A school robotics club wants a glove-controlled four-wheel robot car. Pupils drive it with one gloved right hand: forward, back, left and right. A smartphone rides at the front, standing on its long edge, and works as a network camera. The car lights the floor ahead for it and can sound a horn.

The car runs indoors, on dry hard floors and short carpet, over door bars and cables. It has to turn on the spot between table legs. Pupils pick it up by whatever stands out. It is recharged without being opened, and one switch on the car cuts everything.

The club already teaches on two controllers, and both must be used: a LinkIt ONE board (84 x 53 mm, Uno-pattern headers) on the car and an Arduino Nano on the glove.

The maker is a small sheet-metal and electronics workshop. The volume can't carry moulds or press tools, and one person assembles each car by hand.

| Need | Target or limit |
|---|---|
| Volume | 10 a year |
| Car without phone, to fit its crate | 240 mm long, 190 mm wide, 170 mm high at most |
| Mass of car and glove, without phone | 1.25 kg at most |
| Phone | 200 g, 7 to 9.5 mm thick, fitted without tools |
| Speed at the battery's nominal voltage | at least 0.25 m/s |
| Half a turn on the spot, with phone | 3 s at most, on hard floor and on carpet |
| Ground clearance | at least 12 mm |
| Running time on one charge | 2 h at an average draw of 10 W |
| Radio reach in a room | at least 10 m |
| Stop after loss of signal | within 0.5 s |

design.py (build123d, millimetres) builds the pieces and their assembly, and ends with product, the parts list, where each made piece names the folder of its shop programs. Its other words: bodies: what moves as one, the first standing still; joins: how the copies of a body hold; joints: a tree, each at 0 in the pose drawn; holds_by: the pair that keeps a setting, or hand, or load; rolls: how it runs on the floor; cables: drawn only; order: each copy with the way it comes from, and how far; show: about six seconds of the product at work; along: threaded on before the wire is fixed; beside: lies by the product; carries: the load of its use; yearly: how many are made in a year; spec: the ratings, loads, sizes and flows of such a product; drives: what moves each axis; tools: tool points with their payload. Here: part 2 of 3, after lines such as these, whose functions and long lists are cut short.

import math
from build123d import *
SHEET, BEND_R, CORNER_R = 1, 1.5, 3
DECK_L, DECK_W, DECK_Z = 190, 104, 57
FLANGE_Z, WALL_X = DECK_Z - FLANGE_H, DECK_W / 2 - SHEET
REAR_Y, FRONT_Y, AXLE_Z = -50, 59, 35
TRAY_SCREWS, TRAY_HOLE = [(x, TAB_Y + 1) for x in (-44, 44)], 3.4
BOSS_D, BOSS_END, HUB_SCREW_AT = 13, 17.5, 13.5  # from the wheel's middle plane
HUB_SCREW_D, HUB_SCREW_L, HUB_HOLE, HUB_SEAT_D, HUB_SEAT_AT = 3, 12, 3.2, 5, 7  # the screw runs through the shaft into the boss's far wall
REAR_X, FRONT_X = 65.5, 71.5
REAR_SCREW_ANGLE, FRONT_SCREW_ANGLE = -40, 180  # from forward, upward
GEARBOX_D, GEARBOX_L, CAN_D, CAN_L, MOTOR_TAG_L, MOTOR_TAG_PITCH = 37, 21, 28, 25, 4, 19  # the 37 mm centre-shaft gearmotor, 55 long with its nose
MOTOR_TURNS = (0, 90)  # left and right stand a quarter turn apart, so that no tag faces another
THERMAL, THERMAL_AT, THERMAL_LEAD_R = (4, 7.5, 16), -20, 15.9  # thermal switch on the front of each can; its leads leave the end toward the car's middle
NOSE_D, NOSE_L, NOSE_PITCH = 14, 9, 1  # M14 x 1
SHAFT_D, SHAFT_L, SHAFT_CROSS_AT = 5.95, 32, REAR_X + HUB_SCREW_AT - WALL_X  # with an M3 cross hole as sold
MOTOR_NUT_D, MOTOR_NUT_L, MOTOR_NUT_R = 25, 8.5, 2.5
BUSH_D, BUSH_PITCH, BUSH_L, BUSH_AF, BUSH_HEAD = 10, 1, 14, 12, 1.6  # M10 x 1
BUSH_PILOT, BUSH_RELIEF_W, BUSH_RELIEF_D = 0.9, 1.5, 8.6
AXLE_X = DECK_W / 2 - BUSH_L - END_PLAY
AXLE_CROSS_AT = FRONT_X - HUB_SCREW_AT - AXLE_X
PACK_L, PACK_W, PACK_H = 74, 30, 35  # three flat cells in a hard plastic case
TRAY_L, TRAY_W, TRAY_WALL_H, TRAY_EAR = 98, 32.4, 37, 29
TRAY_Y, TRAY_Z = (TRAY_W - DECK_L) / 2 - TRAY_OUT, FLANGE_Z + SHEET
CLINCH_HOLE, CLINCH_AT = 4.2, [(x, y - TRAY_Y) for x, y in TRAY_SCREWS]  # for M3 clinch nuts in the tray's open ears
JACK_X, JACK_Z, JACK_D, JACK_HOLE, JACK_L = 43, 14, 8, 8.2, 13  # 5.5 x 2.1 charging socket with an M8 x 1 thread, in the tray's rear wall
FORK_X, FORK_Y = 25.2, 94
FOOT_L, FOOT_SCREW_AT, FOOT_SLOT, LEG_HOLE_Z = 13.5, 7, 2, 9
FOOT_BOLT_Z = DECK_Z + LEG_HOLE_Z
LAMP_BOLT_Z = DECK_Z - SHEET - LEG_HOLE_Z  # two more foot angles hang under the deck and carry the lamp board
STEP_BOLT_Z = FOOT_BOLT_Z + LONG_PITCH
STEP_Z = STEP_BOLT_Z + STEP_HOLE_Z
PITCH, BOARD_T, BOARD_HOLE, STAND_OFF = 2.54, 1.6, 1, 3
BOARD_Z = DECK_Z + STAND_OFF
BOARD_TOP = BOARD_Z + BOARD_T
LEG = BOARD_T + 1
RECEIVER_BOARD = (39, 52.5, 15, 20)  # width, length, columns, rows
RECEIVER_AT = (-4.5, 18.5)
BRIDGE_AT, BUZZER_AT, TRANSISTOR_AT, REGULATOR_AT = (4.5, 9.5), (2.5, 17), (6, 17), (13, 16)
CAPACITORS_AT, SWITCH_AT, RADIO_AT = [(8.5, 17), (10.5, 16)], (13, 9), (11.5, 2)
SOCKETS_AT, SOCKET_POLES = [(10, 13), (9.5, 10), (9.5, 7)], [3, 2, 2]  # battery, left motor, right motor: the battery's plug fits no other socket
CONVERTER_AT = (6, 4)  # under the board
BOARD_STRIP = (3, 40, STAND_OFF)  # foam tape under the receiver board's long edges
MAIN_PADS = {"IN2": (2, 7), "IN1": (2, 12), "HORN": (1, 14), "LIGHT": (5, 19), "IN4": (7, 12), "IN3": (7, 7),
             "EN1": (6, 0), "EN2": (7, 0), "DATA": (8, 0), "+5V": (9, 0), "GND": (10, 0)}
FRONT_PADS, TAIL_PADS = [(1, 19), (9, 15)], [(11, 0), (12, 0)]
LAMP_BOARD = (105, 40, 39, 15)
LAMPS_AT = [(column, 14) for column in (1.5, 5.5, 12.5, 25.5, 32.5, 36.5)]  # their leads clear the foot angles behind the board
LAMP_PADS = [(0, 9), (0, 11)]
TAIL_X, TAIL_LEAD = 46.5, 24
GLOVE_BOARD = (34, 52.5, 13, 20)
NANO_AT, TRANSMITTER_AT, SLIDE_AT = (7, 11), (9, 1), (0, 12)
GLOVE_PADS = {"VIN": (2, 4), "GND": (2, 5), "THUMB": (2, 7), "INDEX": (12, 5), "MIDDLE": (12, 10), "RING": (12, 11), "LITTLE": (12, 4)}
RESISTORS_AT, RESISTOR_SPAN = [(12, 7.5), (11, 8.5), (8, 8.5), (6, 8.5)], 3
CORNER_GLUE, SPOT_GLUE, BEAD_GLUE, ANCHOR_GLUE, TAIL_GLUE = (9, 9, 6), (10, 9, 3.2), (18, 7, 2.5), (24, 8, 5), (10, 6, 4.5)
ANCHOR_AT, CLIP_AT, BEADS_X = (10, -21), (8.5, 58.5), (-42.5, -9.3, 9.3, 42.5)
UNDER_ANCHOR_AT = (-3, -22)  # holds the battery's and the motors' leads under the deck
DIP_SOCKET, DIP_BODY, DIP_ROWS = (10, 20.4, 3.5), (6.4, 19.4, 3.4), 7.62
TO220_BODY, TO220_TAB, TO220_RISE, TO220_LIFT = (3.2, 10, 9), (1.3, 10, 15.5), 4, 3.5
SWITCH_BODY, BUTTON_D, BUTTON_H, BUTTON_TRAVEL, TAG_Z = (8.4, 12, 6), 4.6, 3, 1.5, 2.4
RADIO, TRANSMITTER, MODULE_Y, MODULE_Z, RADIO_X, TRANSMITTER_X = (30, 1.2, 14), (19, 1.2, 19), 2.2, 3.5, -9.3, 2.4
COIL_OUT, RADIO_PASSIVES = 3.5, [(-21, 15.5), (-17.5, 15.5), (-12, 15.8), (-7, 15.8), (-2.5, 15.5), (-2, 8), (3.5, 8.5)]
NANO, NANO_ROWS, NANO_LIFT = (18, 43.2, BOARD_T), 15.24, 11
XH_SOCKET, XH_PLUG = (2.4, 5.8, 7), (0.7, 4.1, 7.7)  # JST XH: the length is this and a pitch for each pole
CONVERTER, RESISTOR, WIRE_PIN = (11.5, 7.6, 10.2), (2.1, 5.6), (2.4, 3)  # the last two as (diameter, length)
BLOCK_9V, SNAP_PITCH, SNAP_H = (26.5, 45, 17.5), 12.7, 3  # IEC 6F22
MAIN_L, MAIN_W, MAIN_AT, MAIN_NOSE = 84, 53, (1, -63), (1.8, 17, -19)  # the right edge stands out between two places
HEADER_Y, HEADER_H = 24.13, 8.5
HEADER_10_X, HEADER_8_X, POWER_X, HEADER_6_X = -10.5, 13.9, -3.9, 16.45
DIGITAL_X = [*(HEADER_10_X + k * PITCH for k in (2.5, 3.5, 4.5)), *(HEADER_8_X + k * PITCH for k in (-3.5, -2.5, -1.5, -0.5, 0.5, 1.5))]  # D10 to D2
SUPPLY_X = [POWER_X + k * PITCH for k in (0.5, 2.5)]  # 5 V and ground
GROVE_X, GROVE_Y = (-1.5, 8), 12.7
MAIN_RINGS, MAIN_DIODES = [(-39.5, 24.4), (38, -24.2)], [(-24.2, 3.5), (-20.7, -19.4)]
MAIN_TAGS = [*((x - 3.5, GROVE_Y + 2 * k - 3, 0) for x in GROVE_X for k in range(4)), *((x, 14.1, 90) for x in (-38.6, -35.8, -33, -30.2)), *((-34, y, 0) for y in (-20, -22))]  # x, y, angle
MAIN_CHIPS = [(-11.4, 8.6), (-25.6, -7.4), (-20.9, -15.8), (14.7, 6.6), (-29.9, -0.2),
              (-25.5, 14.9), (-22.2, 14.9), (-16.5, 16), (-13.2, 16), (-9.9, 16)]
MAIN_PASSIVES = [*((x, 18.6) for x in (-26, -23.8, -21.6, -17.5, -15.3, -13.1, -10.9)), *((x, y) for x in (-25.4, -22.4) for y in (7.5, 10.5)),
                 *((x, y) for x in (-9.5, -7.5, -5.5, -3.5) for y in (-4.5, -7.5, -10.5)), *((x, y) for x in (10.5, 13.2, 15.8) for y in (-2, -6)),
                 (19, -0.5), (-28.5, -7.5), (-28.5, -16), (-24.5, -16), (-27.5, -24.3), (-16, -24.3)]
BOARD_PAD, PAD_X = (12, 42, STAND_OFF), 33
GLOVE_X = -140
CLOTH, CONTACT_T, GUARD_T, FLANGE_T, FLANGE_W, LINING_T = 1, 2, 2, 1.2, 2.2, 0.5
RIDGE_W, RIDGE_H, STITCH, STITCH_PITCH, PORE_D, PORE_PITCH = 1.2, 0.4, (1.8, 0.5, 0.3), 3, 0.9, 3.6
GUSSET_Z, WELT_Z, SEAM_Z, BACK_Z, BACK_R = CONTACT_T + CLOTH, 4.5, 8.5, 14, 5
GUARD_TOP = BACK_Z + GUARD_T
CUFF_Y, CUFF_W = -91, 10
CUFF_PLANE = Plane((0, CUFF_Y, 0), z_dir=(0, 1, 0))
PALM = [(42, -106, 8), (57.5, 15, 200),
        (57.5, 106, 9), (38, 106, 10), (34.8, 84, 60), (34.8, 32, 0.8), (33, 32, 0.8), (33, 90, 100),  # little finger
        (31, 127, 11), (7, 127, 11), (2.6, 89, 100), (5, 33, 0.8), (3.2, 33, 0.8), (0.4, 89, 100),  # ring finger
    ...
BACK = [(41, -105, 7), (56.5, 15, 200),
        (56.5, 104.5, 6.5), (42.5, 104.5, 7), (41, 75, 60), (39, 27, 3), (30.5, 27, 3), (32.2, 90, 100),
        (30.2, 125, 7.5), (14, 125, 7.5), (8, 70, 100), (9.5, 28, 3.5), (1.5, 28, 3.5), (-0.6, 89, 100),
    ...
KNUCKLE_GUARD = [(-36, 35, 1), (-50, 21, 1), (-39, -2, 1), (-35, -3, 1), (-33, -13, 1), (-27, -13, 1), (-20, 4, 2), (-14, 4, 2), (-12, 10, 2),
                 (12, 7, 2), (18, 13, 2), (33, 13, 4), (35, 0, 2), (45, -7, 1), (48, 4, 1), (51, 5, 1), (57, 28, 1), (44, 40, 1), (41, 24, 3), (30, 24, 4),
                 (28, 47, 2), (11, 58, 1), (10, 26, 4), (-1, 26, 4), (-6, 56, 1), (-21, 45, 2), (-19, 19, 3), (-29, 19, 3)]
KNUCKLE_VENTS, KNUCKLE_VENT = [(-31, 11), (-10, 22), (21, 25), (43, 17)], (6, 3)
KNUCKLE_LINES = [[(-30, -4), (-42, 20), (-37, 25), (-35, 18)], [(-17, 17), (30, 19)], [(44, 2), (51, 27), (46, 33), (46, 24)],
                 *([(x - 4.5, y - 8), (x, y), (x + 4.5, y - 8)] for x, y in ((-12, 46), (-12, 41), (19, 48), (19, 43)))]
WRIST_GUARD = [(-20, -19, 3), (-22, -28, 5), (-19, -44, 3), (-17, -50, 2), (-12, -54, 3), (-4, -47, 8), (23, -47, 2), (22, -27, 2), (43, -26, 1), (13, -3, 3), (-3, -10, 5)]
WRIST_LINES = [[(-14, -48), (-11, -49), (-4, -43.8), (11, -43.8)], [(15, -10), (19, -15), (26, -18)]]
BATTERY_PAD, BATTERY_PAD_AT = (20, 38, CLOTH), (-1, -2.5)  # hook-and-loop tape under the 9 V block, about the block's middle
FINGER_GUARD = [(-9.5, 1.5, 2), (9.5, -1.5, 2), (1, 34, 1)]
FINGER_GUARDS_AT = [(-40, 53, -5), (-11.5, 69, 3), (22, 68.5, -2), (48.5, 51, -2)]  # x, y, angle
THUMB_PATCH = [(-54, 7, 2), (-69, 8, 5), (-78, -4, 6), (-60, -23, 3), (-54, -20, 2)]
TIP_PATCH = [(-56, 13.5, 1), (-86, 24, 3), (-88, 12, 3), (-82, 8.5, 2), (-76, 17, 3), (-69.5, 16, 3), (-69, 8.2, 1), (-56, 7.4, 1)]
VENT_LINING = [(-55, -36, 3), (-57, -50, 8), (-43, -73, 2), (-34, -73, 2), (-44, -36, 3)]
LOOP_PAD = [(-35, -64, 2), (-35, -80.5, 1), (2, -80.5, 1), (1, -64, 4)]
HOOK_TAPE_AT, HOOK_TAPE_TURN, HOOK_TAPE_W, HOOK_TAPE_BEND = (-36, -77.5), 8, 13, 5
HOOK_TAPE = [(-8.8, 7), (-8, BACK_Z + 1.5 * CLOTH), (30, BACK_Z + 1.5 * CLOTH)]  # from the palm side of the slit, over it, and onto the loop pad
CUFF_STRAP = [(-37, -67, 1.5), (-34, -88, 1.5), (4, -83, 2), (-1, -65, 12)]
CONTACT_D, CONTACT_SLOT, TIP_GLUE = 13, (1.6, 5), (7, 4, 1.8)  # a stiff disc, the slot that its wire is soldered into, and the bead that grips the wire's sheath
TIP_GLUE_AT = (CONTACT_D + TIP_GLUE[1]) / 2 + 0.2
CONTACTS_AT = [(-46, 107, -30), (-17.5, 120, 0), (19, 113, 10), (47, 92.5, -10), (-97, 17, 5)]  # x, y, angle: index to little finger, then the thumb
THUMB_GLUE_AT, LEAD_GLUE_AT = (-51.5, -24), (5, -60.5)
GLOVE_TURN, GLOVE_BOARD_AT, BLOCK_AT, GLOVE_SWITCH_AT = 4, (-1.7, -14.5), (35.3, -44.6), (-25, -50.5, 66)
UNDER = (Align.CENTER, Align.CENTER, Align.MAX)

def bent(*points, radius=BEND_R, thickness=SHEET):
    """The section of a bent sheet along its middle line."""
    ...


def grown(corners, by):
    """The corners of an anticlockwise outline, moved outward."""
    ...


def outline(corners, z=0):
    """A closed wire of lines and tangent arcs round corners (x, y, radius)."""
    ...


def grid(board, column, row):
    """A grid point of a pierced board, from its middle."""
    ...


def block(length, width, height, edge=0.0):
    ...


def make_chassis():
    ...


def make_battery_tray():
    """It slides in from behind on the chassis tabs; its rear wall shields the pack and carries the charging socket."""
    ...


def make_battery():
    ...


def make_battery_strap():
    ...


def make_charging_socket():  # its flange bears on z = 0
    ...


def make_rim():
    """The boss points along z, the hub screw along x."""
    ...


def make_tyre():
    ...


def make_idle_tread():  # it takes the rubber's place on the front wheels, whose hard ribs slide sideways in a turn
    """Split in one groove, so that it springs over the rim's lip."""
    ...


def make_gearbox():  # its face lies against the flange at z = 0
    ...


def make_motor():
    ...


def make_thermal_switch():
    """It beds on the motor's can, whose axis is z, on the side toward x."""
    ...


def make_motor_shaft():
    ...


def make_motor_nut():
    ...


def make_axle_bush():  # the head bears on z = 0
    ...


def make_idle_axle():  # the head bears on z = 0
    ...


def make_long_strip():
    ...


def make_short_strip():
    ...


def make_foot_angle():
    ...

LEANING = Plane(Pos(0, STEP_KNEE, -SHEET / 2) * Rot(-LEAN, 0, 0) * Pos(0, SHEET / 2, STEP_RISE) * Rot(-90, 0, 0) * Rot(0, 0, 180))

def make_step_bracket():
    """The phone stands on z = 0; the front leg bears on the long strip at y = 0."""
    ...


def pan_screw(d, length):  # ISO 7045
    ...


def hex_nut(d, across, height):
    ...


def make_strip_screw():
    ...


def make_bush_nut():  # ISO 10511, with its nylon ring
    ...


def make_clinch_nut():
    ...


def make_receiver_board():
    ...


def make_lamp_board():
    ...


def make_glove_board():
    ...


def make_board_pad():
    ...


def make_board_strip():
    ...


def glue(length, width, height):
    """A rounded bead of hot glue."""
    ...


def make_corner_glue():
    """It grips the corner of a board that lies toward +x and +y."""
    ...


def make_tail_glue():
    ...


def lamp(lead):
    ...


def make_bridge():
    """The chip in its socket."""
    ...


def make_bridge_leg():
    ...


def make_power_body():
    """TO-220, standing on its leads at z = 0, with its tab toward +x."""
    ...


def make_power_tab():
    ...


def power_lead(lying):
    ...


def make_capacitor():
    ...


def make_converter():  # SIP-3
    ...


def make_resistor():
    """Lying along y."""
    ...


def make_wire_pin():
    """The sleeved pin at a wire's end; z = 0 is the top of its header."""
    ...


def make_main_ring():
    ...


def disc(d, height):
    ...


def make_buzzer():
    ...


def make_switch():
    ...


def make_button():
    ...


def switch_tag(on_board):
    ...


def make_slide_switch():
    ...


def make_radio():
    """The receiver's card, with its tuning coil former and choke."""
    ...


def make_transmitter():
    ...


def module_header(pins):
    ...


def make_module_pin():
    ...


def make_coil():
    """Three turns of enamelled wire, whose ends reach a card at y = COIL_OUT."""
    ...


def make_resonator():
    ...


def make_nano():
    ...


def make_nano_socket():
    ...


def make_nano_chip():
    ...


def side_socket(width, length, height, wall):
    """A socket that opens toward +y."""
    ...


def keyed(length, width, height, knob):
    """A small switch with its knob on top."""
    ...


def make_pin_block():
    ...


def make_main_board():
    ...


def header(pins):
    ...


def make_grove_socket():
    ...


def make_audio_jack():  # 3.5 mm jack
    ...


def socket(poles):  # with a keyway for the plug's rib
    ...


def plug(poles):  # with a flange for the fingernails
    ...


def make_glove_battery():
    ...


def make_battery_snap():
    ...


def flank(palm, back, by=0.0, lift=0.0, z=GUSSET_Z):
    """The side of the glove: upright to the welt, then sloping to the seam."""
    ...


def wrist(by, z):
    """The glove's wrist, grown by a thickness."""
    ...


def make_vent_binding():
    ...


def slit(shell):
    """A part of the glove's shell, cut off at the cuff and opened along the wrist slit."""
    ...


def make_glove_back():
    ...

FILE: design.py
def make_glove_gusset():
    outer, inner = flank(PALM, BACK), flank(PALM, BACK, -0.9 * CLOTH, -0.7 * CLOTH, 0)
    with BuildPart() as p:
        add(outer)
        add(inner, mode=Mode.SUBTRACT)
        extrude(Face(outline(grown(BACK, -CLOTH), SEAM_Z - 2)), 5, dir=(0, 0, 1), mode=Mode.SUBTRACT)
    return slit(p.part)


def make_glove_palm():
    with BuildPart() as p:
        extrude(Face(outline(PALM)), CLOTH, dir=(0, 0, 1))
        split(bisect_by=CUFF_PLANE)
    return p.part


def make_cuff():
    outer, inner = wrist(CLOTH, 0), wrist(0, CONTACT_T)
    with BuildPart() as p:
        add(outer)
        add(inner, mode=Mode.SUBTRACT)
        split(bisect_by=CUFF_PLANE.offset(CUFF_W), keep=Keep.BOTTOM)
    return slit(p.part)


def panel(corners, thickness, stitched=True):
    """A flat panel of rubber, leather or cloth, with the stitches along its edge."""
    seam = outline(corners, thickness).offset_2d(-FLANGE_W / 2)
    count = round(seam.length / STITCH_PITCH)
    with BuildPart() as p:
        extrude(Face(outline(corners)), thickness, dir=(0, 0, 1))
        if stitched:
            with Locations(*(Plane(seam @ (k / count), x_dir=seam % (k / count), z_dir=(0, 0, 1)) for k in range(count))):
                Box(*STITCH, align=UNDER, mode=Mode.SUBTRACT)
    return p.part


def guard(corners, ridges=(), vents=()):
    """Moulded rubber: a stitched flange round a raised middle, with ridges along lines."""
    flange, middle = panel(corners, FLANGE_T), Face(outline(corners).offset_2d(-FLANGE_W))
    with BuildPart() as p:
        add(flange)
        extrude(middle, GUARD_T, dir=(0, 0, 1))
        if ridges:
            with BuildSketch(Plane.XY.offset(FLANGE_T)):
                for a, b in (pair for line in ridges for pair in zip(line, line[1:])):
                    SlotCenterPoint((Vector(a) + Vector(b)) / 2, b, RIDGE_W)
            extrude(amount=GUARD_T + RIDGE_H - FLANGE_T)
        if vents:
            with BuildSketch():
                with Locations(*vents):
                    Ellipse(KNUCKLE_VENT[0] / 2, KNUCKLE_VENT[1] / 2)
            extrude(amount=GUARD_T, mode=Mode.SUBTRACT)
    return p.part


def make_knuckle_guard():
    return guard(KNUCKLE_GUARD, KNUCKLE_LINES, KNUCKLE_VENTS)


def make_wrist_guard():
    return guard(WRIST_GUARD, WRIST_LINES)


def make_finger_guard():
    return guard(FINGER_GUARD)


def make_cuff_strap():
    return guard(CUFF_STRAP)


def make_hook_tape():
    """The strap's backing: sewn to the binding at its root only, it draws the slit shut."""
    section = Pos(HOOK_TAPE_AT) * Rot(0, 0, HOOK_TAPE_TURN) * (Plane.XZ * bent(*HOOK_TAPE, radius=HOOK_TAPE_BEND, thickness=CLOTH))
    binding = make_vent_binding()
    with BuildPart() as p:
        extrude(section, HOOK_TAPE_W / 2, both=True)
        add(binding, mode=Mode.SUBTRACT)
    return p.part


def make_loop_pad():
    return panel(LOOP_PAD, CLOTH, stitched=False)


def make_thumb_patch():
    return panel(THUMB_PATCH, CLOTH)


def make_tip_patch():
    return panel(TIP_PATCH, CLOTH)


def make_vent_lining():
    return panel(VENT_LINING, LINING_T, stitched=False)


def make_contact():
    with BuildPart() as p:
        with BuildSketch():
            Circle(CONTACT_D / 2)
            with Locations((0, CONTACT_D / 2)):
                SlotOverall(2 * CONTACT_SLOT[1], CONTACT_SLOT[0], rotation=90, mode=Mode.SUBTRACT)
        extrude(amount=CONTACT_T)
    return p.part


# ================================================================ places
SIDES = (-1, 1)  # left, right


def on_axle(side, x, y, screw_angle=0, inward=False):
    """z along the axle, x toward the hub screw."""
    a = math.radians(screw_angle)
    return Plane((side * x, y, AXLE_Z), x_dir=(0, math.cos(a), math.sin(a)), z_dir=(-side if inward else side, 0, 0)).location


def upright(side, y, z, way):
    """On a fork: y up, z forward (1) or back (-1)."""
    return Plane((side * FORK_X, y, z), x_dir=(-way, 0, 0), z_dir=(0, way, 0)).location


def on(place, board, hole, z=BOARD_T):
    return place * Pos(*grid(board, *hole), z)


def corners_of(place, board):
    """Each corner of a board, on the face below it."""
    signs = [(-1, -1), (1, -1), (1, 1), (-1, 1)]
    return [place * Pos(x * board[0] / 2, y * board[1] / 2, -STAND_OFF) * Rot(0, 0, 90 * k) for k, (x, y) in enumerate(signs)]


WHEELS = [*(on_axle(s, REAR_X, REAR_Y, REAR_SCREW_ANGLE) for s in SIDES), *(on_axle(s, FRONT_X, FRONT_Y, FRONT_SCREW_ANGLE, True) for s in SIDES)]
MOTORS = [on_axle(s, WALL_X, REAR_Y, turn) for s, turn in zip(SIDES, MOTOR_TURNS)]
TRAY = Pos(0, TRAY_Y, TRAY_Z)
JACK = TRAY * Pos(JACK_X, -TRAY_W / 2, JACK_Z) * Rot(90, 0, 0)
STEPS = [Pos(s * FORK_X, FORK_Y, STEP_Z) for s in SIDES]
REAR_LEGS = [place * LEANING.location for place in STEPS]
RECEIVER = Pos(*RECEIVER_AT, BOARD_Z)
LAMPS = Plane((0, DECK_L / 2, DECK_Z - LAMP_BOARD[1] / 2), x_dir=(-1, 0, 0), z_dir=(0, 1, 0)).location
MAIN = Pos(*MAIN_AT, BOARD_TOP)
TAILS = [Pos(s * TAIL_X, -DECK_L / 2 - 0.5, DECK_Z + STAND_OFF) * Rot(90, 0, 0) for s in SIDES]
BRIDGE, TRANSISTOR, REGULATOR, SWITCH, RECEIVER_CARD = (on(RECEIVER, RECEIVER_BOARD, at) for at in (BRIDGE_AT, TRANSISTOR_AT, REGULATOR_AT, SWITCH_AT, RADIO_AT))
LYING = REGULATOR * Pos(0, 0, TO220_LIFT) * Rot(0, 90, 0)
SOCKETS = [on(RECEIVER, RECEIVER_BOARD, at, 0) * Rot(180, 0, 0) for at in SOCKETS_AT]
GLOVE = Pos(GLOVE_X, 0, 0)
ON_BACK = GLOVE * Pos(0, 0, BACK_Z)
FINGERS = [ON_BACK * Pos(x, y) * Rot(0, 0, a) for x, y, a in FINGER_GUARDS_AT]
CONTACTS = [GLOVE * Pos(x, y) * Rot(0, 0, a) for x, y, a in CONTACTS_AT]
SENDER = GLOVE * Pos(*GLOVE_BOARD_AT, GUARD_TOP + STAND_OFF) * Rot(0, 0, GLOVE_TURN)
NANO_SEAT, SENDER_CARD, SLIDE = (on(SENDER, GLOVE_BOARD, at) for at in (NANO_AT, TRANSMITTER_AT, SLIDE_AT))
NANO_TOP = NANO_SEAT * Pos(0, 0, NANO_LIFT + BOARD_T)
BLOCK = GLOVE * Pos(*BLOCK_AT, GUARD_TOP) * Rot(0, 0, GLOVE_TURN)
HEADER_PINS = [*(MAIN * Pos(x, HEADER_Y, HEADER_H) for x in DIGITAL_X), *(MAIN * Pos(x, -HEADER_Y, HEADER_H) for x in SUPPLY_X)]
GLOVE_SWITCH = ON_BACK * Pos(*GLOVE_SWITCH_AT[:2]) * Rot(0, 0, GLOVE_SWITCH_AT[2])

if __name__ == "__main__":
    rim, tyre, gearbox, motor, shaft = make_rim(), make_tyre(), make_gearbox(), make_motor(), make_motor_shaft()
    motor_nut, bush, axle, bush_nut = make_motor_nut(), make_axle_bush(), make_idle_axle(), make_bush_nut()
    foot, long_strip, short_strip, step = make_foot_angle(), make_long_strip(), make_short_strip(), make_step_bracket()
    hub_screw, tray_screw, foot_screw, fork_screw, nut = pan_screw(HUB_SCREW_D, HUB_SCREW_L), pan_screw(3, 5), pan_screw(4, 8), pan_screw(4, 6), hex_nut(4, 7, 3.2)
    corner_glue, spot_glue, front_lamp, tail_lamp = make_corner_glue(), glue(*SPOT_GLUE), lamp(LEG), lamp(TAIL_LEAD)
    bridge_leg, capacitor, passive, chip, pin = make_bridge_leg(), make_capacitor(), block(1.1, 2, 0.7), block(2.8, 2.8, 1), make_module_pin()
    finger_guard, idle_tread, battery_pad, anchor_glue = make_finger_guard(), make_idle_tread(), block(*BATTERY_PAD, edge=3), glue(*ANCHOR_GLUE)
    assembly = Compound(children=[
        Location() * make_chassis(),  # Chassis-1
        TRAY * make_battery_tray(),  # Battery tray-1
        *[TRAY * Pos(*at, SHEET) * make_clinch_nut() for at in CLINCH_AT],  # Clinch nut
        *[Pos(*at, FLANGE_Z) * Rot(180, 0, 0) * tray_screw for at in TRAY_SCREWS],  # Tray screw
        TRAY * Pos(0, 0, SHEET) * make_battery(),  # Battery-1
        TRAY * make_battery_strap(),  # Battery strap-1
        JACK * make_charging_socket(),  # Charging socket-1
        JACK * Pos(0, 0, -SHEET) * Rot(180, 0, 30) * hex_nut(JACK_D, 10, 2),  # Charging socket nut-1
        *[place * gearbox for place in MOTORS],  # Gearbox
        *[on_axle(s, WALL_X, REAR_Y) * Pos(0, 0, -GEARBOX_L) * make_thermal_switch() for s in SIDES],  # Thermal switch
        *[place * Pos(0, 0, -GEARBOX_L) * motor for place in MOTORS],  # Motor
        *[on_axle(s, WALL_X, REAR_Y, REAR_SCREW_ANGLE) * shaft for s in SIDES],  # Motor shaft
        *[place * Pos(0, 0, SHEET) * motor_nut for place in MOTORS],  # Motor nut
        *[on_axle(s, DECK_W / 2, FRONT_Y) * bush for s in SIDES],  # Axle bush
        *[on_axle(s, WALL_X, FRONT_Y, inward=True) * bush_nut for s in SIDES],  # Bush nut
        *[on_axle(s, AXLE_X, FRONT_Y, FRONT_SCREW_ANGLE) * axle for s in SIDES],  # Idle axle
        *[place * rim for place in WHEELS],  # Rim
        *[place * Rot(0, 0, -s * REAR_SCREW_ANGLE - 90) * tyre for s, place in zip(SIDES, WHEELS[:2])],  # Tyre
        *[place * idle_tread for place in WHEELS[2:]],  # Idle tread
        *[place * Pos(HUB_SEAT_AT, 0, HUB_SCREW_AT) * Rot(0, 90, 0) * hub_screw for place in WHEELS],  # Hub screw
        *[Pos(s * FORK_X, FORK_Y, DECK_Z) * foot for s in SIDES],  # Foot angle
        *[Pos(s * FORK_X, DECK_L / 2, DECK_Z - SHEET) * Rot(0, 180, 0) * foot for s in SIDES],  # Foot angle
        *[upright(s, FORK_Y, FOOT_BOLT_Z, 1) * long_strip for s in SIDES],  # Long strip
        *[place * step for place in STEPS],  # Step bracket
        *[place * short_strip for place in REAR_LEGS],  # Short strip
        *[Pos(s * FORK_X, FORK_Y - FOOT_SCREW_AT, DECK_Z - 2 * SHEET) * Rot(180, 0, 0) * foot_screw for s in SIDES],  # Deck screw
        *[upright(s, DECK_L / 2 + BOARD_T, LAMP_BOLT_Z, 1) * foot_screw for s in SIDES],  # Deck screw
        *[upright(s, FORK_Y - SHEET, z, -1) * fork_screw for z in (FOOT_BOLT_Z, STEP_BOLT_Z) for s in SIDES],  # Fork screw
        *[place * Pos(0, 0, SHEET) * make_strip_screw() for place in REAR_LEGS],  # Strip screw
        *[Pos(s * FORK_X, FORK_Y - FOOT_SCREW_AT, DECK_Z + SHEET) * nut for s in SIDES],  # Fork nut
        *[upright(s, FORK_Y + SHEET, z, 1) * nut for z in (FOOT_BOLT_Z, STEP_BOLT_Z) for s in SIDES],  # Fork nut
        *[place * Pos(0, 0, -SHEET) * Rot(180, 0, 0) * nut for place in REAR_LEGS],  # Fork nut
        *[upright(s, DECK_L / 2 - SHEET, LAMP_BOLT_Z, -1) * nut for s in SIDES],  # Fork nut
        *[RECEIVER * Pos(s * (RECEIVER_BOARD[0] - BOARD_STRIP[0]) / 2, 0, -STAND_OFF) * make_board_strip() for s in SIDES],  # Board strip
        RECEIVER * make_receiver_board(),  # Receiver board-1
        BRIDGE * make_bridge(),  # Motor bridge-1
        *[BRIDGE * Rot(0, 0, a) * Pos(DIP_BODY[0] / 2, (k - 3.5) * PITCH, DIP_SOCKET[2]) * bridge_leg for a in (0, 180) for k in range(8)],  # Bridge leg
        TRANSISTOR * make_power_body(),  # Transistor-1
        TRANSISTOR * make_power_tab(),  # Transistor tab-1
        *[TRANSISTOR * Pos(0, k * PITCH) * power_lead(False) for k in (-1, 0, 1)],  # Transistor lead
        LYING * make_power_body(),  # Regulator-1
        LYING * make_power_tab(),  # Regulator tab-1
        *[REGULATOR * Pos(0, k * PITCH) * power_lead(True) for k in (-1, 0, 1)],  # Regulator lead
        *[on(RECEIVER, RECEIVER_BOARD, at) * capacitor for at in CAPACITORS_AT],  # Capacitor
        *[on(RECEIVER, RECEIVER_BOARD, at, BOARD_T + 8.6) * disc(3.6, 0.3) for at in CAPACITORS_AT],  # Capacitor top
        on(RECEIVER, RECEIVER_BOARD, BUZZER_AT) * make_buzzer(),  # Buzzer-1
        SWITCH * make_switch(),  # Power switch-1
        SWITCH * make_button(),  # Power button-1
        *[SWITCH * Rot(0, 0, a) * switch_tag(True) for a in (0, 180)],  # Power switch tag
        RECEIVER_CARD * make_radio(),  # Radio receiver-1
        RECEIVER_CARD * module_header(4),  # Receiver header-1
        *[RECEIVER_CARD * Pos((k - 1.5) * PITCH, 0) * pin for k in range(4)],  # Receiver pin
        RECEIVER_CARD * Pos(-18, MODULE_Y - COIL_OUT, 12) * make_coil(),  # Receiver coil-1
        RECEIVER_CARD * Pos(2, MODULE_Y, 13.5) * Rot(90, 0, 0) * block(4, 5, 1.5),  # Receiver chip-1
        *[RECEIVER_CARD * Pos(x, MODULE_Y, z) * Rot(90, 0, 0) * Rot(0, 0, 90) * passive for x, z in RADIO_PASSIVES],  # Receiver passive
        on(RECEIVER, RECEIVER_BOARD, CONVERTER_AT, 0) * Rot(180, 0, 0) * make_converter(),  # Converter-1
        SOCKETS[0] * socket(SOCKET_POLES[0]),  # Battery socket-1
        SOCKETS[0] * plug(SOCKET_POLES[0]),  # Battery plug-1
        *[place * socket(SOCKET_POLES[1]) for place in SOCKETS[1:]],  # Socket
        *[place * plug(SOCKET_POLES[1]) for place in SOCKETS[1:]],  # Plug
        *[place * corner_glue for place in corners_of(RECEIVER, RECEIVER_BOARD)],  # Corner glue
        Pos(*ANCHOR_AT, DECK_Z) * anchor_glue,  # Anchor glue-1
        Pos(*UNDER_ANCHOR_AT, DECK_Z - SHEET) * Rot(180, 0, 0) * anchor_glue,  # Anchor glue-2
        Pos(*CLIP_AT, DECK_Z) * Rot(0, 0, 100) * spot_glue,  # Spot glue-1
        LAMPS * make_lamp_board(),  # Lamp board-1
        *[on(LAMPS, LAMP_BOARD, at) * front_lamp for at in LAMPS_AT],  # Front lamp
        *[Pos(x, DECK_L / 2 + BOARD_T - BEAD_GLUE[1] / 2, DECK_Z) * glue(*BEAD_GLUE) for x in BEADS_X],  # Edge glue
        *[place * tail_lamp for place in TAILS],  # Tail lamp
        *[Pos(s * TAIL_X, TAIL_GLUE[1] / 2 - DECK_L / 2, DECK_Z) * make_tail_glue() for s in SIDES],  # Tail glue
        *[Pos(MAIN_AT[0] + s * PAD_X, MAIN_AT[1], DECK_Z) * make_board_pad() for s in SIDES],  # Board pad
        Pos(*MAIN_AT, BOARD_Z) * make_main_board(),  # Main board-1
        MAIN * Pos(HEADER_10_X, HEADER_Y) * header(10),  # Main header 10-1
        *[MAIN * Pos(at) * header(8) for at in ((HEADER_8_X, HEADER_Y), (POWER_X, -HEADER_Y))],  # Main header 8
        MAIN * Pos(HEADER_6_X, -HEADER_Y) * header(6),  # Main header 6-1
        MAIN * Pos(23.7, 0.7) * make_pin_block(),  # Main pin block-1
        *[MAIN * Pos(x, GROVE_Y) * make_grove_socket() for x in GROVE_X],  # Main Grove socket
        MAIN * Pos(-35, 18) * make_audio_jack(),  # Main audio jack-1
        MAIN * Pos(-39.6, -0.5) * Rot(0, 0, 90) * side_socket(7.6, 5.8, 2.7, 0.35),  # Main USB socket-1
        MAIN * Pos(-38.2, -21) * Rot(0, 0, 90) * side_socket(8, 6.6, 5.5, 0.9),  # Main cell socket-1

        *[MAIN * Pos(at) * keyed(2.8, 6.6, 1.6, (1, 1.6, 1)) for at in ((-14.4, 0.7), (-39.5, -11.4))],  # Main mode selector
        MAIN * Pos(-33.5, -11.3) * keyed(3.5, 9, 3.5, (1.5, 1.8, 2)),  # Main supply selector-1
        MAIN * Pos(-21.6, -21.8 - 1.5, 1.6) * Rot(90, 0, 0) * keyed(7, 3.2, 2.8, (3, 1.5, 1)),  # Main reset key-1
        *[MAIN * Pos(at) * block(5.8, 6, 3, 1) for at in ((-19.9, -8), (-14.5, -17.8))],  # Main choke
        *[MAIN * Pos(x, -17.2) * block(4.3, 7.3, 2.9) for x in (-5.5, -0.8)],  # Main tantalum
        *[MAIN * Pos(at) * block(3.1, 2.8, 2) for at in ((-31.4, -4.3), (-28, -19.8), (-9.6, -19))],  # Main capacitor
        *[MAIN * Pos(at) * chip for at in MAIN_CHIPS],  # Main chip
        *[MAIN * Pos(at) * passive for at in MAIN_PASSIVES],  # Main passive
        *[MAIN * Pos(at) * block(4, 2.4, 1.8, 0.6) for at in MAIN_DIODES],  # Main diode
        *[MAIN * Pos(x, y) * Rot(0, 0, a) * block(1.8, 0.8, 0.5) for x, y, a in MAIN_TAGS],  # Main solder tag
        *[MAIN * Pos(at) * make_main_ring() for at in MAIN_RINGS],  # Main ring
        *[place * make_wire_pin() for place in HEADER_PINS],  # Wire pin
        GLOVE * Pos(0, 0, CONTACT_T) * make_glove_palm(),  # Glove palm-1
        GLOVE * make_glove_gusset(),  # Glove gusset-1
        GLOVE * make_glove_back(),  # Glove back-1
        GLOVE * make_cuff(),  # Cuff-1
        GLOVE * Pos(0, 0, GUSSET_Z) * make_vent_lining(),  # Vent lining-1
        GLOVE * make_vent_binding(),  # Vent binding-1
        ON_BACK * make_loop_pad(),  # Loop pad-1
        GLOVE * make_hook_tape(),  # Hook tape-1
        ON_BACK * Pos(0, 0, 2 * CLOTH) * make_cuff_strap(),  # Cuff strap-1
        ON_BACK * make_thumb_patch(),  # Thumb patch-1
        ON_BACK * make_tip_patch(),  # Tip patch-1
        ON_BACK * make_knuckle_guard(),  # Knuckle guard-1
        ON_BACK * make_wrist_guard(),  # Wrist guard-1
        BLOCK * Pos(*BATTERY_PAD_AT, -2 * CLOTH) * battery_pad,  # Battery loop tape-1
        BLOCK * Pos(*BATTERY_PAD_AT, -CLOTH) * battery_pad,  # Battery hook tape-1
        *[place * finger_guard for place in FINGERS],  # Finger guard
        *[place * Pos(1, 7, GUARD_T) * spot_glue for place in FINGERS],  # Spot glue
        ON_BACK * Pos(LEAD_GLUE_AT) * Rot(0, 0, 90) * spot_glue,  # Spot glue-6
        *[place * make_contact() for place in CONTACTS],  # Contact
        *[place * Pos(0, TIP_GLUE_AT, CONTACT_T) * Rot(180, 0, 0) * glue(*TIP_GLUE) for place in CONTACTS],  # Tip glue
        ON_BACK * Pos(THUMB_GLUE_AT) * Rot(0, 0, 90) * glue(*TIP_GLUE),  # Tip glue-6
        SENDER * make_glove_board(),  # Glove board-1
        *[place * corner_glue for place in corners_of(SENDER, GLOVE_BOARD)],  # Corner glue
        *[on(SENDER, GLOVE_BOARD, at) * make_resistor() for at in RESISTORS_AT],  # Resistor
        NANO_SEAT * Pos(0, 0, NANO_LIFT) * make_nano(),  # Nano-1
        *[NANO_SEAT * Pos(s * NANO_ROWS / 2, 0) * make_nano_socket() for s in SIDES],  # Nano socket
        NANO_TOP * Pos(0, 19.3) * side_socket(7.7, 9.2, 3.9, 0.4),  # Nano USB socket-1
        NANO_TOP * Pos(0, 6.5) * Rot(0, 0, 45) * make_nano_chip(),  # Nano chip-1
        NANO_TOP * Pos(0, -3.8) * keyed(6, 3.5, 1.6, (2.8, 1.4, 0.8)),  # Nano reset key-1
        NANO_TOP * Pos(0, -18.6) * Rot(0, 0, 90) * make_pin_block(),  # Nano pin block-1
        *[NANO_TOP * Pos((k - 1.5) * 2.4, y) * passive for k in range(4) for y in (-8.8, -12.2)],  # Nano passive
        SENDER_CARD * make_transmitter(),  # Radio transmitter-1
        SENDER_CARD * module_header(3),  # Transmitter header-1
        *[SENDER_CARD * Pos(k * PITCH, 0) * pin for k in (-1, 0, 1)],  # Transmitter pin
        SENDER_CARD * Pos(-1.5, MODULE_Y, 13) * Rot(90, 0, 0) * make_resonator(),  # Transmitter resonator-1
        SENDER_CARD * Pos(7.5, MODULE_Y - COIL_OUT, 11) * make_coil(),  # Transmitter coil-1
        SLIDE * make_slide_switch(),  # Radio switch-1
        GLOVE_SWITCH * make_switch(),  # Glove switch-1
        GLOVE_SWITCH * make_button(),  # Glove button-1
        *[GLOVE_SWITCH * Rot(0, 0, a) * switch_tag(False) for a in (0, 180)],  # Glove switch tag
        BLOCK * make_glove_battery(),  # Glove battery-1
        BLOCK * make_battery_snap(),  # Battery snap-1
    ])


# ================================================================ wiring
def wire(colour, points, d=1.2):
    """A wire through points; at each it heads from the one before to the one after."""
    points = [Vector(p.position if isinstance(p, Location) else p) for p in points]
    ways = [((b - p).normalized() if (b - p).length else Vector()) + ((p - a).normalized() if (p - a).length else Vector())
            for a, p, b in zip(points[:1] + points, points, points[1:] + points[-1:])]
    return {"d": d, "finish": f"{colour} plastic", "through": [["frame", [round(v, 2) for v in p], [round(v, 3) for v in w.normalized()]] for p, w in zip(points, ways)]}


def rise(place, board, hole, height=2.5):
    """The first two points of a wire that is soldered into a hole."""
    return [on(place, board, hole), on(place, board, hole, BOARD_T + height)]


def drop(place, board, hole, depth):
    """The same, from the board's underside."""
    return [on(place, board, hole, 0), on(place, board, hole, -depth)]


def into_pin(place):
    return [place * Pos(0, 0, WIRE_PIN[1] + 2.5), place * Pos(0, 0, WIRE_PIN[1])]


def anchored(lane):
    """The bundle lies side by side under its bead of glue."""
    x = ANCHOR_AT[0] + (lane - 6) * 1.25
    return [(x, ANCHOR_AT[1] + dy, DECK_Z + 1.4) for dy in (4.5, -4)]


def anchored_under(x):
    """The same under the deck, from the front to the rear."""
    return [(x, UNDER_ANCHOR_AT[1] + dy, DECK_Z - SHEET - 1.6) for dy in (4.5, -4.5)]


def on_glove(*points):
    return [(GLOVE_X + x, y, z) for x, y, z in points]


def into_contact(finger):
    """Round the fingertip, through the bead that grips its sheath, and into the contact's slot."""
    return [CONTACTS[finger] * Pos(0, y, z) for y, z in ((17, 7), (14, 1.2), (TIP_GLUE_AT, 1.1), (CONTACT_D / 2 - CONTACT_SLOT[1], CONTACT_T / 2))]


def finger_wire(colour, finger, pad, over_hand, bow):
    """From under the glove's board, through the glue on a guard, and in a bow that leaves the finger room to curl."""
    under = on(SENDER, GLOVE_BOARD, GLOVE_PADS[pad], 0)
    return wire(colour, [under, under * Pos(1.2, 0, -1.3), *on_glove(*over_hand), FINGERS[finger] * Pos(1, 7, GUARD_T + 1.4), *on_glove(*bow), *into_contact(finger)], 1.4)


BLUE, BLACK, RED = "#2f5fb8", "black", "#e03a2a"
SIGNALS = [("IN2", BLACK, [(-19.5, 6, 63), (-17, -3, 62.6), (-9, -10, 61.5)]),
           ("IN1", BLUE, [(-18, 18, 66), (-15.5, 5, 63.6), (-11, -6, 63), (-3, -12, 60.5)]),
           ("HORN", BLUE, [(-22.5, 25, 64.5), (-20.5, 12, 64), (-18, 1, 64), (-12, -9, 63), (-2, -13.5, 61.5)]),
           ("LIGHT", BLUE, [(-9.8, 43, 70), (-10.3, 37, 73), (-16.5, 27, 71), (-19.8, 16, 67.5), (-19, 3, 65.5), (-11, -8, 64.5), (0, -13, 62)]),
           ("IN4", BLUE, [(-2, 17, 64.5), (0, 7, 62.8), (0, -2, 62.8), (3, -9, 63)]),
           ("IN3", BLACK, [(2, 11.5, 65), (10, 7, 63.5), (13.8, 2, 63), (13.6, -3, 65), (11, -11, 64)]),
           ("EN1", BLUE, [(-2, -9, 64.5)]), ("EN2", BLACK, [(1, -9.5, 65.5)]), ("DATA", BLUE, [(4, -10, 65)])]
MOTOR_BOWS = [[(-32, 45), (-55, 52)], [(-37, 46), (-32, 45)]]  # (y, z) of the red and the black lead on their way to each motor


def plug_pole(socket, pole, down=0):
    """The first or the last pole of a plug."""
    return SOCKETS[socket] * Pos(pole * (SOCKET_POLES[socket] - 1) * PITCH / 2, 0, XH_PLUG[2] + 2 + down)


def pack_lead(x, y, z):
    return TRAY * Pos(x, y, SHEET + z)


def motor_tag(motor, pole, out=0):
    """A lead leaves its tag sideways, in the gap between the two motors."""
    return MOTORS[motor] * Pos(pole * MOTOR_TAG_PITCH / 2, -1.4 - out, 1.5 - GEARBOX_L - CAN_L - MOTOR_TAG_L)


def thermal_lead(side, up, out=0):
    """A lead of the thermal switch, which leaves it toward the car's middle."""
    return on_axle(side, WALL_X, REAR_Y) * Pos(THERMAL_LEAD_R, side * up, THERMAL_AT - GEARBOX_L - out)


def tail_lead(side, pole, y):
    return (side * TAIL_X + pole * PITCH / 2, y, DECK_Z + STAND_OFF + 0.25)


def snap_lead(z):
    return BLOCK * Pos(-2, -BLOCK_9V[1] / 2 - SNAP_H - 2.4, z)


def switch_lead(end, out=0):
    return GLOVE_SWITCH * Pos(0, end * (SWITCH_BODY[1] / 2 + 1.8 + out), TAG_Z + 0.4 + out / 3)


WIRES = [
    *(wire(colour, [*rise(RECEIVER, RECEIVER_BOARD, MAIN_PADS[name]), *way, *anchored(lane),
                    ((place.position.X + anchored(lane)[0][0]) / 2, -32, 71 + lane % 3), *into_pin(place)])
      for lane, ((name, colour, way), place) in enumerate(zip(SIGNALS, HEADER_PINS))),
    wire(BLUE, [*rise(RECEIVER, RECEIVER_BOARD, MAIN_PADS["+5V"]), (7, -11, 63), *anchored(9), (14, -29, 69), (5, -34, 79), (6, -46, 78), (6.5, -58, 74),
                (2.5, -76, 76), *into_pin(HEADER_PINS[-2])]),
    wire(BLACK, [*rise(RECEIVER, RECEIVER_BOARD, MAIN_PADS["GND"]), (9, -11, 62), *anchored(10), (13, -29, 67), (4, -35, 77), (4.2, -48, 76), (5, -62, 72),
                 (5.5, -78, 75), *into_pin(HEADER_PINS[-1])]),
    wire(BLUE, [*rise(RECEIVER, RECEIVER_BOARD, TAIL_PADS[0]), (10, -12, 61), *anchored(11), (20, -32, 62), (33, -35.5, 60), (44, -44, 59), (45.5, -62, 60.5), tail_lead(1, -1, -74)]),
    wire(BLACK, [*rise(RECEIVER, RECEIVER_BOARD, TAIL_PADS[1]), (11.5, -12.5, 62), *anchored(12), (22, -32, 64), (30, -38, 66), (39, -45, 64), (45, -57, 62.5), (46.5, -72, 62.5),
                 (45, -85, 62), (43.6, -88.5, 58.4), (36, -88.5, 58), (-36, -88.5, 58), (-43, -88, 58.2), tail_lead(-1, 1, -86)]),
    wire(BLUE, [tail_lead(1, 1, -80), (47, -84, 58.4), (41, -86, 58), (30, -86, 58), (-34, -86, 58), (-42, -85, 58.6), (-44.5, -81, 63), (-49.5, -80.5, 63), tail_lead(-1, -1, -85)]),
    wire(BLUE, [*rise(RECEIVER, RECEIVER_BOARD, FRONT_PADS[0]), (-22.5, 48, 65), (-24, 55, 60), (-19, 59, 58), (-6, 57.3, 57.8), (*CLIP_AT, 58), (24, 66, 57.8), (39, 74, 57.8), (50.5, 79.5, 58.2),
                (53.3, 83, 54), (53.6, 93, 46), (53, 98.5, 43), *rise(LAMPS, LAMP_BOARD, LAMP_PADS[0])[::-1]]),
    wire(BLACK, [*drop(RECEIVER, RECEIVER_BOARD, FRONT_PADS[1], 6), (4, 42, 50), (22, 70, 51), (44, 84, 48), *drop(LAMPS, LAMP_BOARD, LAMP_PADS[1], 4)[::-1]]),
    # The two aerials, each a quarter wave of 433 MHz, soldered at one end and glued at the other.
    wire(BLACK, [RECEIVER_CARD * Pos(RADIO_X - 13.5, MODULE_Y + RADIO[1], MODULE_Z + 1.5), (-17, 7, 66.2), (-21.5, 14, 62.5), (-23, 27, 62.4), (-27, 35, 61.5), (-34, 40, 58.2), (-40, 52, 57.8),
                 (-34, 62, 57.8), (-24, 65, 57.8), (-11, 59.5, 57.8), (8.5, 60, 57.8), (34, 73.5, 57.8), (45, 81.5, 57.8), (49, 91.5, 58)]),
    wire(BLACK, [SENDER_CARD * Pos(TRANSMITTER_X + TRANSMITTER[0] / 2 - 1, MODULE_Y + TRANSMITTER[1], MODULE_Z + TRANSMITTER[2] - 1.5),
                 *(SENDER * Pos(at) for at in ((18.4, -16.5, 19), (18.4, -18, 2))),
                 *(SENDER * Pos(x, y, -2) for x, y in ((14.5, -18.5), (10.5, -12), (10.5, 18), (6, 23), (1, 18), (1, -18), (-4, -23), (-9, -18), (-10, 14), (-15, 24), (-18.8, 28)))], 1),
    *(wire(colour, [plug_pole(0, pole), plug_pole(0, pole, 5 + pole), (-12 - pole, 22 + pole, 46), (-16.5 - pole, 2, 51), *anchored_under(-11 - pole),
                    (-13 - pole, REAR_Y, 52.5), pack_lead(-14 - pole, PACK_W / 2, PACK_H - 4)], 1.5) for pole, colour in ((1, RED), (-1, BLACK))),
    *(wire(colour, [pack_lead(PACK_L / 2, 9, 28 + pole), pack_lead(JACK_X - 1 + pole, 9, 25 + pole), JACK * Pos(2 * pole, 1.5, -JACK_L - 5), JACK * Pos(2 * pole, 0, -JACK_L)], 1.3)
      for pole, colour in ((1, RED), (-1, BLACK))),
    *(wire(colour, [plug_pole(socket, pole), plug_pole(socket, pole, 4), (3 * side + pole + 2, 2, 45.5), *anchored_under(2.7 * side + 0.8 * pole), (2.7 * side + 0.8 * pole, *bow),
                    *([thermal_lead(side, 2, 6), thermal_lead(side, 2)] if pole == -side else [motor_tag(socket - 1, pole, 6), motor_tag(socket - 1, pole)])], 1.3)
      for (socket, side), bows in zip(((1, -1), (2, 1)), MOTOR_BOWS) for (pole, colour), bow in zip(((1, RED), (-1, BLACK)), bows)),
    # From each thermal switch on to its motor: the left one sits in the red lead, the right one in the black.
    *(wire(colour, [thermal_lead(side, -2), thermal_lead(side, -2, 6), motor_tag(motor, -side)], 1.3) for motor, side, colour in ((0, -1, RED), (1, 1, BLACK))),
    finger_wire("#e8e8d8", 0, "INDEX", [(18, -23, 19), (18, -14, 23), (15.5, 1, 24), (7, 19, 23), (-8, 28, 19), (-25, 35, 17.5), (-35.5, 46, 17.5)],
                [(-35.5, 75, 23), (-31.5, 85, 29), (-28.5, 96, 28), (-30, 108, 20)]),
    finger_wire("#8a8a88", 1, "MIDDLE", [(19, -10.5, 17.6), (23, -1, 18), (17.5, 17, 20), (9, 32, 18), (1, 51, 17.5)], [(-6.5, 93, 23), (-4, 104, 30), (-7, 118, 28), (-14, 130, 19)]),
    finger_wire("#5a2a6a", 2, "RING", [(22, -7, 17.5), (33, -2, 17.5), (39, 12, 17.5), (38, 35, 17.5), (34, 56, 17.5)], [(28, 90, 23), (32, 101, 29), (29, 115, 27), (21, 125, 18)]),
    finger_wire("#3a44a8", 3, "LITTLE", [(18.7, -25.5, 17.3), (20, -20.5, 17.3), (26, -19.7, 17.3), (36, -16, 17.3), (49, -4, 17.5), (53.5, 17, 17.5), (50.5, 38, 17.5)],
                [(53, 70, 23), (56, 81, 29), (56, 93, 27), (52, 104, 18)]),
    wire("#1c8a30", [*rise(SENDER, GLOVE_BOARD, GLOVE_PADS["THUMB"], 1.5),
                     *on_glove((-18, -21.3, 22.5), (-28, -22.5, 19.5), (-42, -28, 18), (-51, -31, 16), (*THUMB_GLUE_AT, BACK_Z + 0.9), (-52, -12, 16), (-54, 7, 17), (-59, 19, 17), (-70, 29, 17), (-85, 35, 14)),
                     *into_contact(4)], 1.4),
    wire("#6a78d0", [*rise(SENDER, GLOVE_BOARD, GLOVE_PADS["VIN"], 1.5), *on_glove((-17, -28.3, 22.5), (-26, -28.5, 21), (-36, -33, 19), (-40, -41, 18.5)), switch_lead(1, 3), switch_lead(1)], 1.4),
    wire(BLACK, [*rise(SENDER, GLOVE_BOARD, GLOVE_PADS["GND"], 1.5), *on_glove((-17, -26, 23), (-24, -26.5, 23), (-32, -33, 22), (-35.5, -45, 20.5), (-31, -55.5, 16.5), (-10, -59, 15), (4, -62, 15.4), (13, -71, 17), (24, -74.5, 22)), snap_lead(8)], 1.3),
    wire(RED, [switch_lead(-1), switch_lead(-1, 3), *on_glove((-7, -56, 16), (4.5, -58.5, 15.2), (8, -54, 18), (1, -50, 19), (-6, -54, 19), (-3, -62, 19), (9, -66.5, 18.5), (14, -73, 19), (24, -75.5, 24)), snap_lead(9.6)], 1.3),
]


# ================================================================ the product
def copies(name, count, first=1):
    return [f"{name}-{k}" for k in range(first, first + count)]


def made(name, material, finish):
    return {name: {"folder": name.lower().replace(" ", "_"), "material": material, "finish": finish}}


def unit(sold_as, *parts):
    """The parts of one bought unit: (name, material, finish, grams each)."""
    return {name: {"bought": sold_as, "material": material, "finish": finish, "grams": grams} for name, material, finish, grams in parts}


def put(names, way=None, travel=30, **more):
    return {"put": names if isinstance(names, list) else [names], **({"from": way, "travel": travel} if way else {}), **more}


def thread(male, d, pitch, a, b):
    return {"male": male, "d": d, "pitch": pitch, "from": a, "to": b}


UP, DOWN, AHEAD, BEHIND = [0, 0, 1], [0, 0, -1], [0, 1, 0], [0, -1, 0]
DARK, TIN, CREAM, YELLOW, RUBBER, GREY, WEBBING = "#1c1c1e plastic", "tin", "#e9e4cf plastic", "#e8b61e plastic", "#3a3a3c rubber", "#bfc2b4 plastic", "#171715 fabric"
PIECES = {
    **made("Chassis", "steel DC01", "#1c1c20 paint"), **made("Battery tray", "steel DC01", "zinc steel"), **made("Idle tread", "PA12", DARK),
    **made("Axle bush", "brass C360", "nickel"), **made("Idle axle", "free-cutting steel 11SMnPb30", "zinc steel"),
    # The forks are of spring temper, so that they spring onto the phone, and the car can be lifted by one of them.
    **made("Foot angle", "steel C45", "zinc steel"), **made("Step bracket", "steel C45", "zinc steel"),
    **made("Long strip", "spring steel", "zinc steel"), **made("Short strip", "spring steel", "zinc steel"),
    **{k: v for name in ("Receiver board", "Lamp board", "Glove board") for k, v in made(name, "FR4", "#b57b3e plastic").items()},
    **made("Board pad", "foam", "#303030 foam"), **made("Board strip", "foam", "#303030 foam"), **made("Contact", "brass C260", "tin"),
    "Clinch nut": {"bought": "CLINCH M3"}, "Tray screw": {"bought": "ISO7045 M3x5"}, "Hub screw": {"bought": f"ISO7045 M{HUB_SCREW_D}x{HUB_SCREW_L}"},
    "Deck screw": {"bought": "ISO7045 M4x8"}, "Fork screw": {"bought": "ISO7045 M4x6"}, "Strip screw": {"bought": "ISO7380 M4x8"},
    "Fork nut": {"bought": "ISO4032 M4"}, "Bush nut": {"bought": "ISO10511 M10x1"}, "Charging socket": {"bought": "JACK 5.5x2.1"},
    **unit("thin panel nut M8 x 1", ("Charging socket nut", "brass", "nickel", 0.6)),
    **unit("centre-shaft DC gear motor 12 V 100 rpm, 45:1, 0.15 N m at 0.3 A, 0.45 N m at 0.8 A stall, 37 mm gearbox, body 55 mm with its nose",
           ("Gearbox", "PA6", "#c9ccbe plastic", 58), ("Motor", "steel", "zinc steel", 60), ("Motor shaft", "steel", "steel", 7)),
    **unit("plastic ring nut M14 x 1, supplied with the drive", ("Motor nut", "PA6", GREY, 3)),
    **unit("bimetal thermal switch, opens at 70 C, 5 A, with two leads at one end", ("Thermal switch", "steel", "zinc steel", 2)),
    **unit("moulded robot wheel 70 x 20, 6 mm bore with cross hole", ("Rim", "ABS", GREY, 21), ("Tyre", "rubber", "#1c1c1e rubber", 12.5)),
    **unit("hard-case lithium-ion battery pack 3S 11.1 V 2.5 Ah, with balancing protection board, 3 A fuse, thermistor and charging lead", ("Battery", "ABS", "#2a62c0 plastic", 169)),
    **unit("hook-and-loop strap 12 x 250", ("Battery strap", "fabric", WEBBING, 1.5)),
    **unit("SN754410NE dual H-bridge 1 A, 2 A peak, with thermal shutdown, in DIP-16 socket", ("Motor bridge", "epoxy", DARK, 1.8), ("Bridge leg", "brass", TIN, 0.01)),
    **unit("TIP122 transistor TO-220", ("Transistor", "epoxy", DARK, 0.6), ("Transistor tab", "copper", TIN, 1.3), ("Transistor lead", "copper", TIN, 0.04)),
    **unit("R-786.5-0.5 step-down converter 6.5 V 0.5 A, SIP-3", ("Converter", "epoxy", DARK, 1.9)),
    **unit("LM1117T-5.0 low-drop regulator 5 V 0.8 A TO-220", ("Regulator", "epoxy", DARK, 0.6), ("Regulator tab", "copper", TIN, 1.3), ("Regulator lead", "copper", TIN, 0.04)),
    **unit("electrolytic capacitor 47 uF 25 V", ("Capacitor", "PVC", "#e07020 plastic", 0.4), ("Capacitor top", "aluminium", "aluminium", 0.01)),
    **unit("piezo buzzer 3 V 2 mA, 12 mm", ("Buzzer", "ABS", "#2c2c30 plastic", 1.6)),
    **unit("latching push switch 30 V 2 A, black", ("Power switch", "PA6", "#2c2c30 plastic", 0.7), ("Power button", "PA6", "#2c2c30 plastic", 0.1), ("Power switch tag", "brass", TIN, 0.05)),
    **unit("433 MHz radio receiver module XY-MK-5V, 5 V 4 mA", ("Radio receiver", "FR4", "#1f8a5c plastic", 1.8), ("Receiver header", "PA6", DARK, 0.1),
           ("Receiver pin", "brass", TIN, 0.015), ("Receiver coil", "copper", "copper", 0.1), ("Receiver chip", "epoxy", DARK, 0.08), ("Receiver passive", "ceramic", "#b8b4a4 plastic", 0.005)),
    **unit("JST XH connector, 2 poles 3 A", ("Socket", "PA6", CREAM, 0.3), ("Plug", "PA6", CREAM, 0.2)),
    **unit("JST XH connector, 3 poles 3 A", ("Battery socket", "PA6", CREAM, 0.4), ("Battery plug", "PA6", CREAM, 0.25)),
    **unit("sleeved jumper pin for 2.54 mm headers", ("Wire pin", "brass", DARK, 0.08)), **unit("resistor 10 k 0.25 W", ("Resistor", "ceramic", "#d9c08a plastic", 0.12)),
    **unit("white LED 5 mm 3.1 V 20 mA", ("Front lamp", "epoxy", "clear", 0.3)), **unit("red LED 5 mm, clear lens, 2 V 20 mA", ("Tail lamp", "epoxy", "clear", 0.35)),
    **{name: {"bought": f"hot-melt EVA resin glue, {size}", "material": "resin", "finish": "clear", "grams": grams} for name, size, grams in
       (("Corner glue", "corner bead", 0.3), ("Anchor glue", "large bead", 0.7), ("Spot glue", "spot", 0.2), ("Edge glue", "long bead", 0.25), ("Tail glue", "small bead", 0.2),
        ("Tip glue", "dab", 0.04))},
    **unit("LinkIt ONE controller board, 5 V 0.15 A", ("Main board", "FR4", "#2f9456 plastic", 21), ("Main header 10", "PA6", YELLOW, 0.8), ("Main header 8", "PA6", YELLOW, 0.65),
           ("Main header 6", "PA6", YELLOW, 0.5), ("Main pin block", "PA6", YELLOW, 0.3), ("Main Grove socket", "PA6", CREAM, 0.4), ("Main audio jack", "PA6", "#8a7418 plastic", 0.6),
           ("Main USB socket", "steel", TIN, 0.25), ("Main cell socket", "PA6", CREAM, 0.3), ("Main mode selector", "PA6", CREAM, 0.06), ("Main supply selector", "steel", TIN, 0.3),
           ("Main reset key", "steel", TIN, 0.15), ("Main choke", "ferrite", "#b4b6b8 plastic", 0.45), ("Main tantalum", "epoxy", "#e6b45a plastic", 0.3),
           ("Main capacitor", "epoxy", "#e6b45a plastic", 0.06), ("Main chip", "epoxy", "#38383c plastic", 0.02), ("Main passive", "ceramic", "#b8b4a4 plastic", 0.005),
           ("Main diode", "epoxy", "#38383c plastic", 0.04), ("Main solder tag", "brass", TIN, 0.005), ("Main ring", "brass", "gold", 0.005)),
    **unit("full-finger riding glove with hook-and-loop cuff, right hand, size XL",
           ("Glove palm", "leather", "#232320 leather", 16), ("Glove gusset", "fabric", "#232320 fabric", 3), ("Glove back", "fabric", "#961018 fabric", 9),
           ("Cuff", "fabric", WEBBING, 1.2), ("Vent binding", "fabric", WEBBING, 1.2), ("Vent lining", "fabric", "#a8a8a0 fabric", 0.1), ("Loop pad", "fabric", WEBBING, 0.3),
           ("Hook tape", "fabric", WEBBING, 0.3), ("Cuff strap", "rubber", "#2c2a2a rubber", 1.5), ("Thumb patch", "leather", "#2c2c2a leather", 0.4),
           ("Tip patch", "leather", "#232320 leather", 0.2), ("Knuckle guard", "rubber", RUBBER, 6.5), ("Wrist guard", "rubber", RUBBER, 4), ("Finger guard", "rubber", RUBBER, 0.6)),
    **unit("self-adhesive hook-and-loop tape 20 x 38", ("Battery loop tape", "fabric", WEBBING, 0.3), ("Battery hook tape", "fabric", WEBBING, 0.3)),
    **unit("Arduino Nano controller board with socket strips, 9 V 20 mA", ("Nano", "FR4", "#3a6c9c plastic", 3.5), ("Nano socket", "PA6", DARK, 2), ("Nano USB socket", "steel", TIN, 0.6),
           ("Nano chip", "epoxy", "#38383c plastic", 0.15), ("Nano reset key", "steel", TIN, 0.1), ("Nano pin block", "PA6", "#4a4a4c plastic", 0.3), ("Nano passive", "ceramic", CREAM, 0.005)),
    **unit("433 MHz radio transmitter module FS1000A, 5 V 20 mA", ("Radio transmitter", "FR4", "#4a8a6c plastic", 0.9), ("Transmitter header", "PA6", DARK, 0.1),
           ("Transmitter pin", "brass", TIN, 0.015), ("Transmitter resonator", "steel", "nickel", 0.6), ("Transmitter coil", "copper", "copper", 0.1)),
    **unit("slide switch 30 V 0.5 A", ("Radio switch", "PA6", "#3c3c40 plastic", 1.2)),
    **unit("latching push switch 30 V 2 A, white", ("Glove switch", "PA6", "white plastic", 0.7), ("Glove button", "PA6", "white plastic", 0.1), ("Glove switch tag", "brass", TIN, 0.03)),
    **unit("9 V battery 6F22", ("Glove battery", "steel", "#2a5fd0 paint", 37)), **unit("9 V battery snap", ("Battery snap", "PVC", "#3d86c0 plastic", 1.5)),
}
PIECES["Gearbox"]["threads"] = [thread(True, NOSE_D, NOSE_PITCH, [0, 0, NOSE_L], [0, 0, 0])]
PIECES["Motor nut"]["threads"] = [thread(False, NOSE_D, NOSE_PITCH, [0, 0, 0], [0, 0, MOTOR_NUT_L])]
PIECES["Charging socket nut"]["threads"] = [thread(False, JACK_D, 1, [0, 0, 0], [0, 0, 2])]
for name, at in (("Motor shaft", SHAFT_CROSS_AT), ("Idle axle", AXLE_CROSS_AT)):
    PIECES[name]["threads"] = [thread(False, HUB_SCREW_D, 0.5, [SHAFT_D / 2, 0, at], [-SHAFT_D / 2, 0, at])]
PIECES["Axle bush"]["threads"] = [thread(True, BUSH_D, BUSH_PITCH, [0, 0, -BUSH_L], [0, 0, -BUSH_PILOT - BUSH_RELIEF_W])]

RECEIVER_PARTS = [["Motor bridge-1", *copies("Bridge leg", 16)], [*copies("Transistor lead", 3), "Transistor-1", "Transistor tab-1"],
                  [*copies("Regulator lead", 3), "Regulator-1", "Regulator tab-1"], ["Capacitor-1", "Capacitor top-1"], ["Capacitor-2", "Capacitor top-2"], ["Buzzer-1"],
                  ["Power switch-1", "Power button-1", *copies("Power switch tag", 2)],
                  ["Receiver header-1", "Radio receiver-1", *copies("Receiver pin", 4), "Receiver coil-1", "Receiver chip-1", *copies("Receiver passive", len(RADIO_PASSIVES))]]
UNDER_RECEIVER = ["Converter-1", "Battery socket-1", *copies("Socket", 2)]
MAIN_PARTS = ["Main board-1", "Main header 10-1", *copies("Main header 8", 2), "Main header 6-1", "Main pin block-1", *copies("Main Grove socket", 2), "Main audio jack-1",
              "Main USB socket-1", "Main cell socket-1", *copies("Main mode selector", 2), "Main supply selector-1", "Main reset key-1", *copies("Main choke", 2),
              *copies("Main tantalum", 2), *copies("Main capacitor", 3), *copies("Main chip", len(MAIN_CHIPS)), *copies("Main passive", len(MAIN_PASSIVES)),
              *copies("Main diode", len(MAIN_DIODES)), *copies("Main solder tag", len(MAIN_TAGS)), *copies("Main ring", len(MAIN_RINGS))]
PIN_HEADERS = ["Main header 10-1"] * 3 + ["Main header 8-1"] * 6 + ["Main header 8-2"] * 2
